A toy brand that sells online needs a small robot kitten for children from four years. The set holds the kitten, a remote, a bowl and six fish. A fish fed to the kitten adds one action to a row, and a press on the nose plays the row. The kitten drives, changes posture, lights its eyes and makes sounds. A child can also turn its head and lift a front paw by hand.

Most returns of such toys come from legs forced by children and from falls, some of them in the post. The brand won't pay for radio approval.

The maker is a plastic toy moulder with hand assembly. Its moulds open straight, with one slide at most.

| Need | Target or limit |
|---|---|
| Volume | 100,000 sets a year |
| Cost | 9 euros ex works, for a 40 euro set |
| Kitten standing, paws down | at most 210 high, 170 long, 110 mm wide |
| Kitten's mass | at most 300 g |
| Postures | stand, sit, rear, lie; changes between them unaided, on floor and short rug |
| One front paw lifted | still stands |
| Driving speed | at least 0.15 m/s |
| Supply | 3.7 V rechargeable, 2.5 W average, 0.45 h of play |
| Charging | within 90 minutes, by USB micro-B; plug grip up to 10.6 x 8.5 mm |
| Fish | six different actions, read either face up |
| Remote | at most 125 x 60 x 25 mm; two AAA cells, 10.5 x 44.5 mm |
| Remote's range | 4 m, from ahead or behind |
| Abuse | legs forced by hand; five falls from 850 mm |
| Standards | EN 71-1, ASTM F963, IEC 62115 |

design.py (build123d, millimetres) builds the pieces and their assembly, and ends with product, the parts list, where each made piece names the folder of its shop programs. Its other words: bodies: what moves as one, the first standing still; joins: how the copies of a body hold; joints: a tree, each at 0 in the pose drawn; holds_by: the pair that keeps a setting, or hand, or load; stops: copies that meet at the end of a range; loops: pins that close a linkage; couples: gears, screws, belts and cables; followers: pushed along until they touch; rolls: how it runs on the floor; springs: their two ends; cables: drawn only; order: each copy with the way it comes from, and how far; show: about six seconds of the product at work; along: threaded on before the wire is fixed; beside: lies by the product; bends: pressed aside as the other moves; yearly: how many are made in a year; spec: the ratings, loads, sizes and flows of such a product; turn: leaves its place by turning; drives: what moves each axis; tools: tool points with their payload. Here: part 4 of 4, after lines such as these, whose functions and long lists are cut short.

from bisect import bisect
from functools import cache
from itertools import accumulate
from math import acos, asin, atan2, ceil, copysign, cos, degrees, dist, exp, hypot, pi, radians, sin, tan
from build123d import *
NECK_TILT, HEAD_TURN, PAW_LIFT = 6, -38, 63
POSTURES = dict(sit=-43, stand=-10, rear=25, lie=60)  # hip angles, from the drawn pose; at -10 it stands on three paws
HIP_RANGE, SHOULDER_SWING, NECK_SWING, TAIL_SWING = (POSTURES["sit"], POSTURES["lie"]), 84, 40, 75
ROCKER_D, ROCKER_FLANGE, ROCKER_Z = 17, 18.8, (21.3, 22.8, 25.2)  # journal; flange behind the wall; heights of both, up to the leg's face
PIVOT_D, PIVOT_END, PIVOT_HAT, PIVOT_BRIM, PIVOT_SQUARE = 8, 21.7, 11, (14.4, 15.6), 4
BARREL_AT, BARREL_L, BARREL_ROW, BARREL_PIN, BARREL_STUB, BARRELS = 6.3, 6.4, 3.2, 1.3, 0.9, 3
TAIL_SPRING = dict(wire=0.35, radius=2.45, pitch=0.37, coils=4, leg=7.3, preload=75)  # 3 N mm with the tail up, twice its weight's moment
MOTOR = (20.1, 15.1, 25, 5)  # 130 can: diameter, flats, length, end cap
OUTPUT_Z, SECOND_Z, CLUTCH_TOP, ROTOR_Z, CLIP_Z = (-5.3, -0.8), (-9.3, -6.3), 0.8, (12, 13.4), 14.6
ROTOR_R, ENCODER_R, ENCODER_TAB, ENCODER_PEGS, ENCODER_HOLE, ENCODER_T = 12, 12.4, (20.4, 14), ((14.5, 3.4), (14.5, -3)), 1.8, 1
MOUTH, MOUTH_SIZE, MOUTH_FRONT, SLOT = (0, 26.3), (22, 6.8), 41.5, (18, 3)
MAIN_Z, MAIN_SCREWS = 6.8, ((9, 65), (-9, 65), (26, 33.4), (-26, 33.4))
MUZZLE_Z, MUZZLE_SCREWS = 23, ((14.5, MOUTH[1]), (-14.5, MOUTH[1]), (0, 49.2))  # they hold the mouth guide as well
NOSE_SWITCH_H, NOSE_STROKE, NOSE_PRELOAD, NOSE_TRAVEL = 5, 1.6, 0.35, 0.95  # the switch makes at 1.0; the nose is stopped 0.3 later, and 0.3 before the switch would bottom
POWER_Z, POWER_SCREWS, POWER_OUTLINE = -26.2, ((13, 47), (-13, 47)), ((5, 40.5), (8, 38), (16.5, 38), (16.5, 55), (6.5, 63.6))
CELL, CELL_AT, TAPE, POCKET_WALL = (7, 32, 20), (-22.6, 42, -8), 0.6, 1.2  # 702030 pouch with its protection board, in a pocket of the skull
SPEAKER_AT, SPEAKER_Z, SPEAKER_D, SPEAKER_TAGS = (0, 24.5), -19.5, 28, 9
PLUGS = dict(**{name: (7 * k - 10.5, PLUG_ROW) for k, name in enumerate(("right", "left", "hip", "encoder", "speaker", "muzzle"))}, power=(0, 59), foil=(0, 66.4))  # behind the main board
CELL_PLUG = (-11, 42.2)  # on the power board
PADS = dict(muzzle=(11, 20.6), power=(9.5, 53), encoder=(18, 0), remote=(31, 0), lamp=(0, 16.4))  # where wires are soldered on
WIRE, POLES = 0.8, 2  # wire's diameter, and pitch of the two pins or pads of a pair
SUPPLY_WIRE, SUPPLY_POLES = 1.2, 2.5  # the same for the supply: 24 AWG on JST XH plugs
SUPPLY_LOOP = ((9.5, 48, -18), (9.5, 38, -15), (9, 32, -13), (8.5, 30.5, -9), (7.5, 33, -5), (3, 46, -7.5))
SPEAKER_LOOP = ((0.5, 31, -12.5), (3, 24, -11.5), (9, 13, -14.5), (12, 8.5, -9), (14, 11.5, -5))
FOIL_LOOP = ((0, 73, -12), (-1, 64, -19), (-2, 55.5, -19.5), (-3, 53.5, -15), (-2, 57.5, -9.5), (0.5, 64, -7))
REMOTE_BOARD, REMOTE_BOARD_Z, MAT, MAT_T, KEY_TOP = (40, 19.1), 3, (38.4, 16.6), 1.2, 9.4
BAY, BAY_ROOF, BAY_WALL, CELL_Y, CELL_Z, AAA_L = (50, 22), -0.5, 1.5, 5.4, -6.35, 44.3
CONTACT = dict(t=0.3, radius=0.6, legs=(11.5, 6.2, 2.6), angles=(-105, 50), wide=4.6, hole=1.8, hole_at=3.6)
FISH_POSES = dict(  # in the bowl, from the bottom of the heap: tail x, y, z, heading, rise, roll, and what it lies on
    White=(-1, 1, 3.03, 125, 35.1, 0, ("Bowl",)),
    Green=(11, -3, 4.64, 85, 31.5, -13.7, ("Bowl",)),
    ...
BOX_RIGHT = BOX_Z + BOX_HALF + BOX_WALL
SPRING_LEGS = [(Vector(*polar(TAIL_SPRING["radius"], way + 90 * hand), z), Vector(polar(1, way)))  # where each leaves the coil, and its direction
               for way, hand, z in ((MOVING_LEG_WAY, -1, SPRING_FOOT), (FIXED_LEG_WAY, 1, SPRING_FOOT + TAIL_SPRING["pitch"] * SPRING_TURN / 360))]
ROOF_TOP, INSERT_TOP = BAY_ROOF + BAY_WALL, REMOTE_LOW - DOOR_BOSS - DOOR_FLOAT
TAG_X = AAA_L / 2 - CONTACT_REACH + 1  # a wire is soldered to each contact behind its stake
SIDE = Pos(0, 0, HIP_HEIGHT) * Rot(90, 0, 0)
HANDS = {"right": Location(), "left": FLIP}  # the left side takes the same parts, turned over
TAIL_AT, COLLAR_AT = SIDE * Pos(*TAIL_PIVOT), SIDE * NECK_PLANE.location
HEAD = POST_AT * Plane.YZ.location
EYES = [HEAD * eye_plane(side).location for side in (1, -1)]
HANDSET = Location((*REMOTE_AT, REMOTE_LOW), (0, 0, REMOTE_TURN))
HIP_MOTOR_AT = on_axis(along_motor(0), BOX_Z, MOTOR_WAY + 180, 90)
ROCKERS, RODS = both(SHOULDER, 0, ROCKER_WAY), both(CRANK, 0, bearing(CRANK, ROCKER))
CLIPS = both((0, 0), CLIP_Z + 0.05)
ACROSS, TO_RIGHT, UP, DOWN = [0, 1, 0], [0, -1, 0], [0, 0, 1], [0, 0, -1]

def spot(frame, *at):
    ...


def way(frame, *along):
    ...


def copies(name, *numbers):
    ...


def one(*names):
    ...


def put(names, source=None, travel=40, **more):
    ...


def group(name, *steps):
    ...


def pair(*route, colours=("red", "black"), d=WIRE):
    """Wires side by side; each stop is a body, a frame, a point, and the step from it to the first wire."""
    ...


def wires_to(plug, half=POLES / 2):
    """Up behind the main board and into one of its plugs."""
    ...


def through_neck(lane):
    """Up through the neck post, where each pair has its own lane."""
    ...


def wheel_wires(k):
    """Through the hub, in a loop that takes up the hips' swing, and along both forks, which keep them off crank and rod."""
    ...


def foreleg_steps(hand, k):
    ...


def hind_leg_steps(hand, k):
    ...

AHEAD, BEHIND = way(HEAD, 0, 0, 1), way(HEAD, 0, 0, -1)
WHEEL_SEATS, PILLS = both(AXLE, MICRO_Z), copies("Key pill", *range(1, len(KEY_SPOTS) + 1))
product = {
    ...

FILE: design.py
    "tools": [{"on": "Mouth guide-1", "at": spot(HEAD, *MOUTH, MOUTH_FRONT), "payload_kg": 0.003}],
    "rolls": {"along": [1, 0, 0], "wheels": [["right wheel", "Tyre-1"], ["left wheel", "Tyre-2"], ["right roller", *copies("Roller barrel", *range(1, 2 * BARRELS + 1))]]},
    "springs": [{"copy": "Clutch spring-1", "from": ["hind legs", spot(SIDE, 0, 0, CLUTCH_TOP)], "to": ["hind legs", spot(SIDE, 0, 0, ROTOR_Z[0])]},
                *[{"copy": f"Click spring-{k + 1}", "from": [f"{hand} foreleg", spot(ROCKERS[k], 0, 0, PIVOT_BRIM[1])], "to": [f"{hand} rocker", spot(ROCKERS[k], 0, 0, ROCKER_Z[1])]} for k, hand in enumerate(HANDS)],
                {"copy": "Tail spring-1", **{end: [body, spot(TAIL_AT, *(root + along * TAIL_SPRING["leg"]))] for end, body, (root, along) in zip(("to", "from"), ("tail", "torso"), SPRING_LEGS)}}],
    "bends": [one("Encoder wiper", "Encoder board")],
    # Rails: the cell gives 3.7 V, 0.7 A on average and 5 A at most; its own protection board reads its thermistor, so it has two leads, on plug BT1 of the power board.
    # That board fuses it (resettable, 1.5 A), charges it from USB (5 V, 0.33 A) and switches VBAT on to plug J1 of the main board (3 A), whose third wire brings the rear receiver.
    # VBAT: 2.3 A with a full cell and all three motors stalled, 2.7 A with sound and lamps; from a half-used cell it then sinks to 3 V. The motors are started in turn.
    # +3V3: regulator U8, 15 mA, for the controller and, through a filter, the receivers in the eyes; all work down to 2.7 V.
    # Hip motor: 1.4 A at stall, bridge U2 (1.8 A), resettable fuse of 0.75 A, plug J2. Wheel motors: 0.55 A at stall, bridges U3 and U4, resettable fuses of 0.2 A, plugs J3 and J4.
    # Hip encoder: resistor ladder on an analogue input, J5. Speaker: voice chip U5, J6. Nose and fish switches: ladder, J7. Touch foil: J8. Tilt switch: SW1, on the board.
    # The slide switch cuts every drive. The remote runs on 3 V from its two cells, through a fuse and a guard against reversal: 85 mA while it sends.
    "cables": [
        *pair(*[("head", HEAD, at, (-SUPPLY_POLES / 2, 0, 0)) for at in ((CELL_AT[0], CELL_AT[1] + CELL[1] / 2, -5), (-21, 62.5, -5.5), (-14, 61, -7), (-11.5, 52, -9), (CELL_PLUG[0], 45, -11), (*CELL_PLUG, -15), (*CELL_PLUG, POWER_Z))], d=SUPPLY_WIRE),
        *pair(*[("head", HEAD, at, (SUPPLY_POLES, 0, 0)) for at in ((*PADS["power"], POWER_Z), (*PADS["power"], -23.5), *SUPPLY_LOOP)], *wires_to("power", SUPPLY_POLES), colours=("white", "red", "black"), d=SUPPLY_WIRE),
        *pair(("torso", HIP_MOTOR_AT, (0, 0, -MOTOR[2] - 1.5), (MOTOR[0] / 3, 0, 0)), *[("torso", SIDE, at, (0, 0.45, 0)) for at in ((56, 9.5, 3), (53, 11, 9.8), (46, 13.4, 10.4), (40, 16.6, 9.6), (37.5, 17, 4))],
              *through_neck(3), *wires_to("hip")),
        *pair(*wheel_wires(0), *through_neck(1), *wires_to("right"), colours=("yellow", "blue")),
        *pair(*wheel_wires(1), *through_neck(2), *wires_to("left"), colours=("yellow", "blue")),
        *pair(("torso", SIDE, (*PADS["encoder"], BOX_RIGHT + ENCODER_T), (0, POLES / 2, 0)), *[("torso", SIDE, at, (0.45, 0, 0)) for at in ((18.3, 3.5, 11.6), (19, 11, 10.4), (22, 15, 9.6), (27, 16.6, 3))],
              *through_neck(0), *wires_to("encoder"), colours=("white", "grey")),
        *pair(*[("head", HEAD, at, (1.3, 0, 0)) for at in ((0, SPEAKER_AT[1] + SPEAKER_TAGS, SPEAKER_Z + 3.7), *SPEAKER_LOOP)], *wires_to("speaker")),
        *pair(*[("head", HEAD, at, (POLES / 2, 0, 0)) for at in ((*PADS["muzzle"], MUZZLE_Z), (12, 20.6, 16), (17, 19.5, 2), (19.5, 19.5, -4.5))], *wires_to("muzzle"), colours=("white", "grey")),
        {"d": WIRE, "finish": "green plastic", "through": [["head", spot(HEAD, *at)] for at in ((0, 77.9, -10), *FOIL_LOOP, *[(POLES / 2, PLUGS["foil"][1], z) for z in (-2.5, MAIN_Z)])]},
        *pair(("torso", HANDSET, (TAG_X, 0, ROOF_TOP + CONTACT["t"]), (0, CELL_Y, 0)), ("torso", HANDSET, (17, 0, 1.9), (0, 2, 0)), ("torso", HANDSET, (26, 0, 1.9), (0, 1.2, 0)), ("torso", HANDSET, (*PADS["remote"], REMOTE_BOARD_Z), (0, POLES / 2, 0))),
        {"d": WIRE, "finish": "black plastic", "through": [["torso", spot(HANDSET, -TAG_X, y, ROOF_TOP + lift)] for y, lift in ((CELL_Y, CONTACT["t"]), (0, 1), (-CELL_Y, CONTACT["t"]))]},
    ],
    "order": [
        group("shaft", put(one("Cross shaft")), put(one("Hip crank"), ACROSS), put(["Shaft clip-2"], way(CLIPS[1], -1, 0, 0), 15)),
        group("rotor", put(one("Encoder rotor")), put(one("Encoder wiper"), ACROSS, 15)),
        group("gearbox", put(["@shaft"]), put(one("Left gearbox half"), TO_RIGHT, 60), put(copies("Hip gear pin", 1, 2), TO_RIGHT),
              *[put(names, TO_RIGHT, 60) for names in (one("Hip second gear"), one("Hip worm gear"), one("Hip motor", "Hip motor shaft", "Hip worm"), one("Gear sleeve"), one("Hip output gear"), one("Clutch disc"), one("Right gearbox half"))],
              put(copies("Gearbox screw", 1, 2, 3), ACROSS), *[put([copy], TO_RIGHT) for copy in (*one("Encoder board", "Clutch spring"), "@rotor")],
              put(["Shaft clip-1"], way(CLIPS[0], -1, 0, 0), 20)),
        *[step for k, hand in enumerate(HANDS) for step in hind_leg_steps(hand, k) + foreleg_steps(hand, k)],
        group("tail", put(one("Right tail half")), put(one("Left tail half"), ACROSS)),
        group("reader", put(one("Muzzle board")), put(one("Nose switch", "Nose switch plunger"), AHEAD)),
        group("power", put(one("Power board")), put(one("Power switch", "Power switch lever"), BEHIND)),
        group("skull", put(one("Rear head shell")), put(one("Touch foil"), AHEAD), put(one("Speaker"), AHEAD), put(["@power"], AHEAD), put(copies("Power board screw", 1, 2), AHEAD), put(one("Left ear", "Right ear"), AHEAD),
              put(one("Foam tape"), AHEAD), put(one("Lithium cell"), AHEAD)),
        group("neck", put(one("Neck post")), put(one("Collar"), way(COLLAR_AT, 0, 0, -1), turn={"at": spot(COLLAR_AT, 0, 0, 0), "axis": way(COLLAR_AT, 0, 0, 1), "angle": HEAD_TURN}),
              put(one("Neck friction ring"), way(COLLAR_AT, 0, 0, -1))),
        group("face", put(one("Face shell")), *[put([f"{name}-{n}"], way(eye, 0, 0, 1)) for n, eye in enumerate(EYES, 1) for name in ("Eye ring", "Eye lens")],
              *[put(names, BEHIND, 70) for names in (one("Nose button"), one("Mouth guide"), ["@reader"], copies("Board screw", 5, 6, 7), one("Main board"), copies("Board screw", 1, 2, 3, 4))]),
        group("mat", put(one("Key mat")), put(PILLS, DOWN)),
        group("bay", put(one("Remote bottom shell")), put(copies("Door insert", 1, 2), DOWN), put(copies("Cell contact", 1, 2, 3, 4), UP)),
        group("door", put(one("Battery door")), put(copies("Door screw", 1, 2), DOWN), put(copies("Door screw retainer", 1, 2), UP)),
        group("keys", put(one("Remote top shell")), put(one("Remote panel"), UP)),
        group("sender", put(one("Remote board")), put(one("Infrared lamp"), DOWN)),
        group("remote", put(["@bay"]), *[put([copy], UP) for copy in ("@sender", "@mat", "@keys")],
              *[put(names, DOWN) for names in (copies("Remote screw", 1, 2), copies("AAA cell", 1, 2), ["@door"])]),
        put(["@right side"]),
        *[put([copy], ACROSS, 120) for copy in ("Push rod-1", "@gearbox", "Tail spring-1")], put(["Hip screw-1"], TO_RIGHT),
        put(["@tail"], ACROSS, 120, turn={"at": spot(TAIL_AT, 0, 0, 0), "axis": ACROSS, "angle": 5 - TAIL_SWING}),  # its finger passes the gears while it is down
        *[put([copy], ACROSS, 120) for copy in ("Push rod-2", "@neck", "@left side")],  # the four plugs go up through the neck one by one, and their slack is drawn after them as the torso shuts
        put(copies("Torso screw", 1, 2, 3, 4), ACROSS, 60), put(["Hip screw-2"], ACROSS),
        put(one("Cable grommet"), way(COLLAR_AT, 0, 0, 1)), put(["@face"], AHEAD, 70),  # the leads are plugged in while the head is open, the cell's last
        put(["@skull"], BEHIND, 70), put(copies("Head screw", 1, 2, 3, 4), BEHIND, 70),
        group("meal", put(one("Bowl")), *[put(one(f"{colour} fish"), UP) for colour in FISH_POSES]), put(["@meal"], [1, 0, 0], 60), put(["@remote"], UP),
    ],
    "beside": [*one("Bowl", *[f"{colour} fish" for colour in FISH_POSES], "Remote bottom shell", "Remote top shell", "Remote panel", "Key mat", "Remote board", "Infrared lamp", "Battery door"),
               *PILLS, *copies("Cell contact", 1, 2, 3, 4), *[copy for name in ("AAA cell", "Remote screw", "Door screw", "Door screw retainer", "Door insert") for copy in copies(name, 1, 2)]],
    "show": [
        {"move": {"roll": -60}, "light": True, "seconds": 1.2},
        {"move": {"left shoulder.turn": PAW_LIFT, "neck": -HEAD_TURN, "nose": NOSE_TRAVEL}, "seconds": 0.7},
        {"move": {"hip": POSTURES["lie"], "nose": 0}, "seconds": 1.2},
        {"move": {"hip": POSTURES["stand"]}, "seconds": 1},
        {"move": {"hip": POSTURES["rear"]}, "seconds": 0.6},
        {"move": {"hip": POSTURES["stand"]}, "seconds": 0.6},
        {"move": {"roll": 0, "hip": 0, "left shoulder.turn": 0, "neck": 0}, "seconds": 1.2},  # back to the drawn pose
    ],
    "spec": {"grams": 250, "volts": 3.7, "watts": 2.5, "run_hours": 0.45},
}
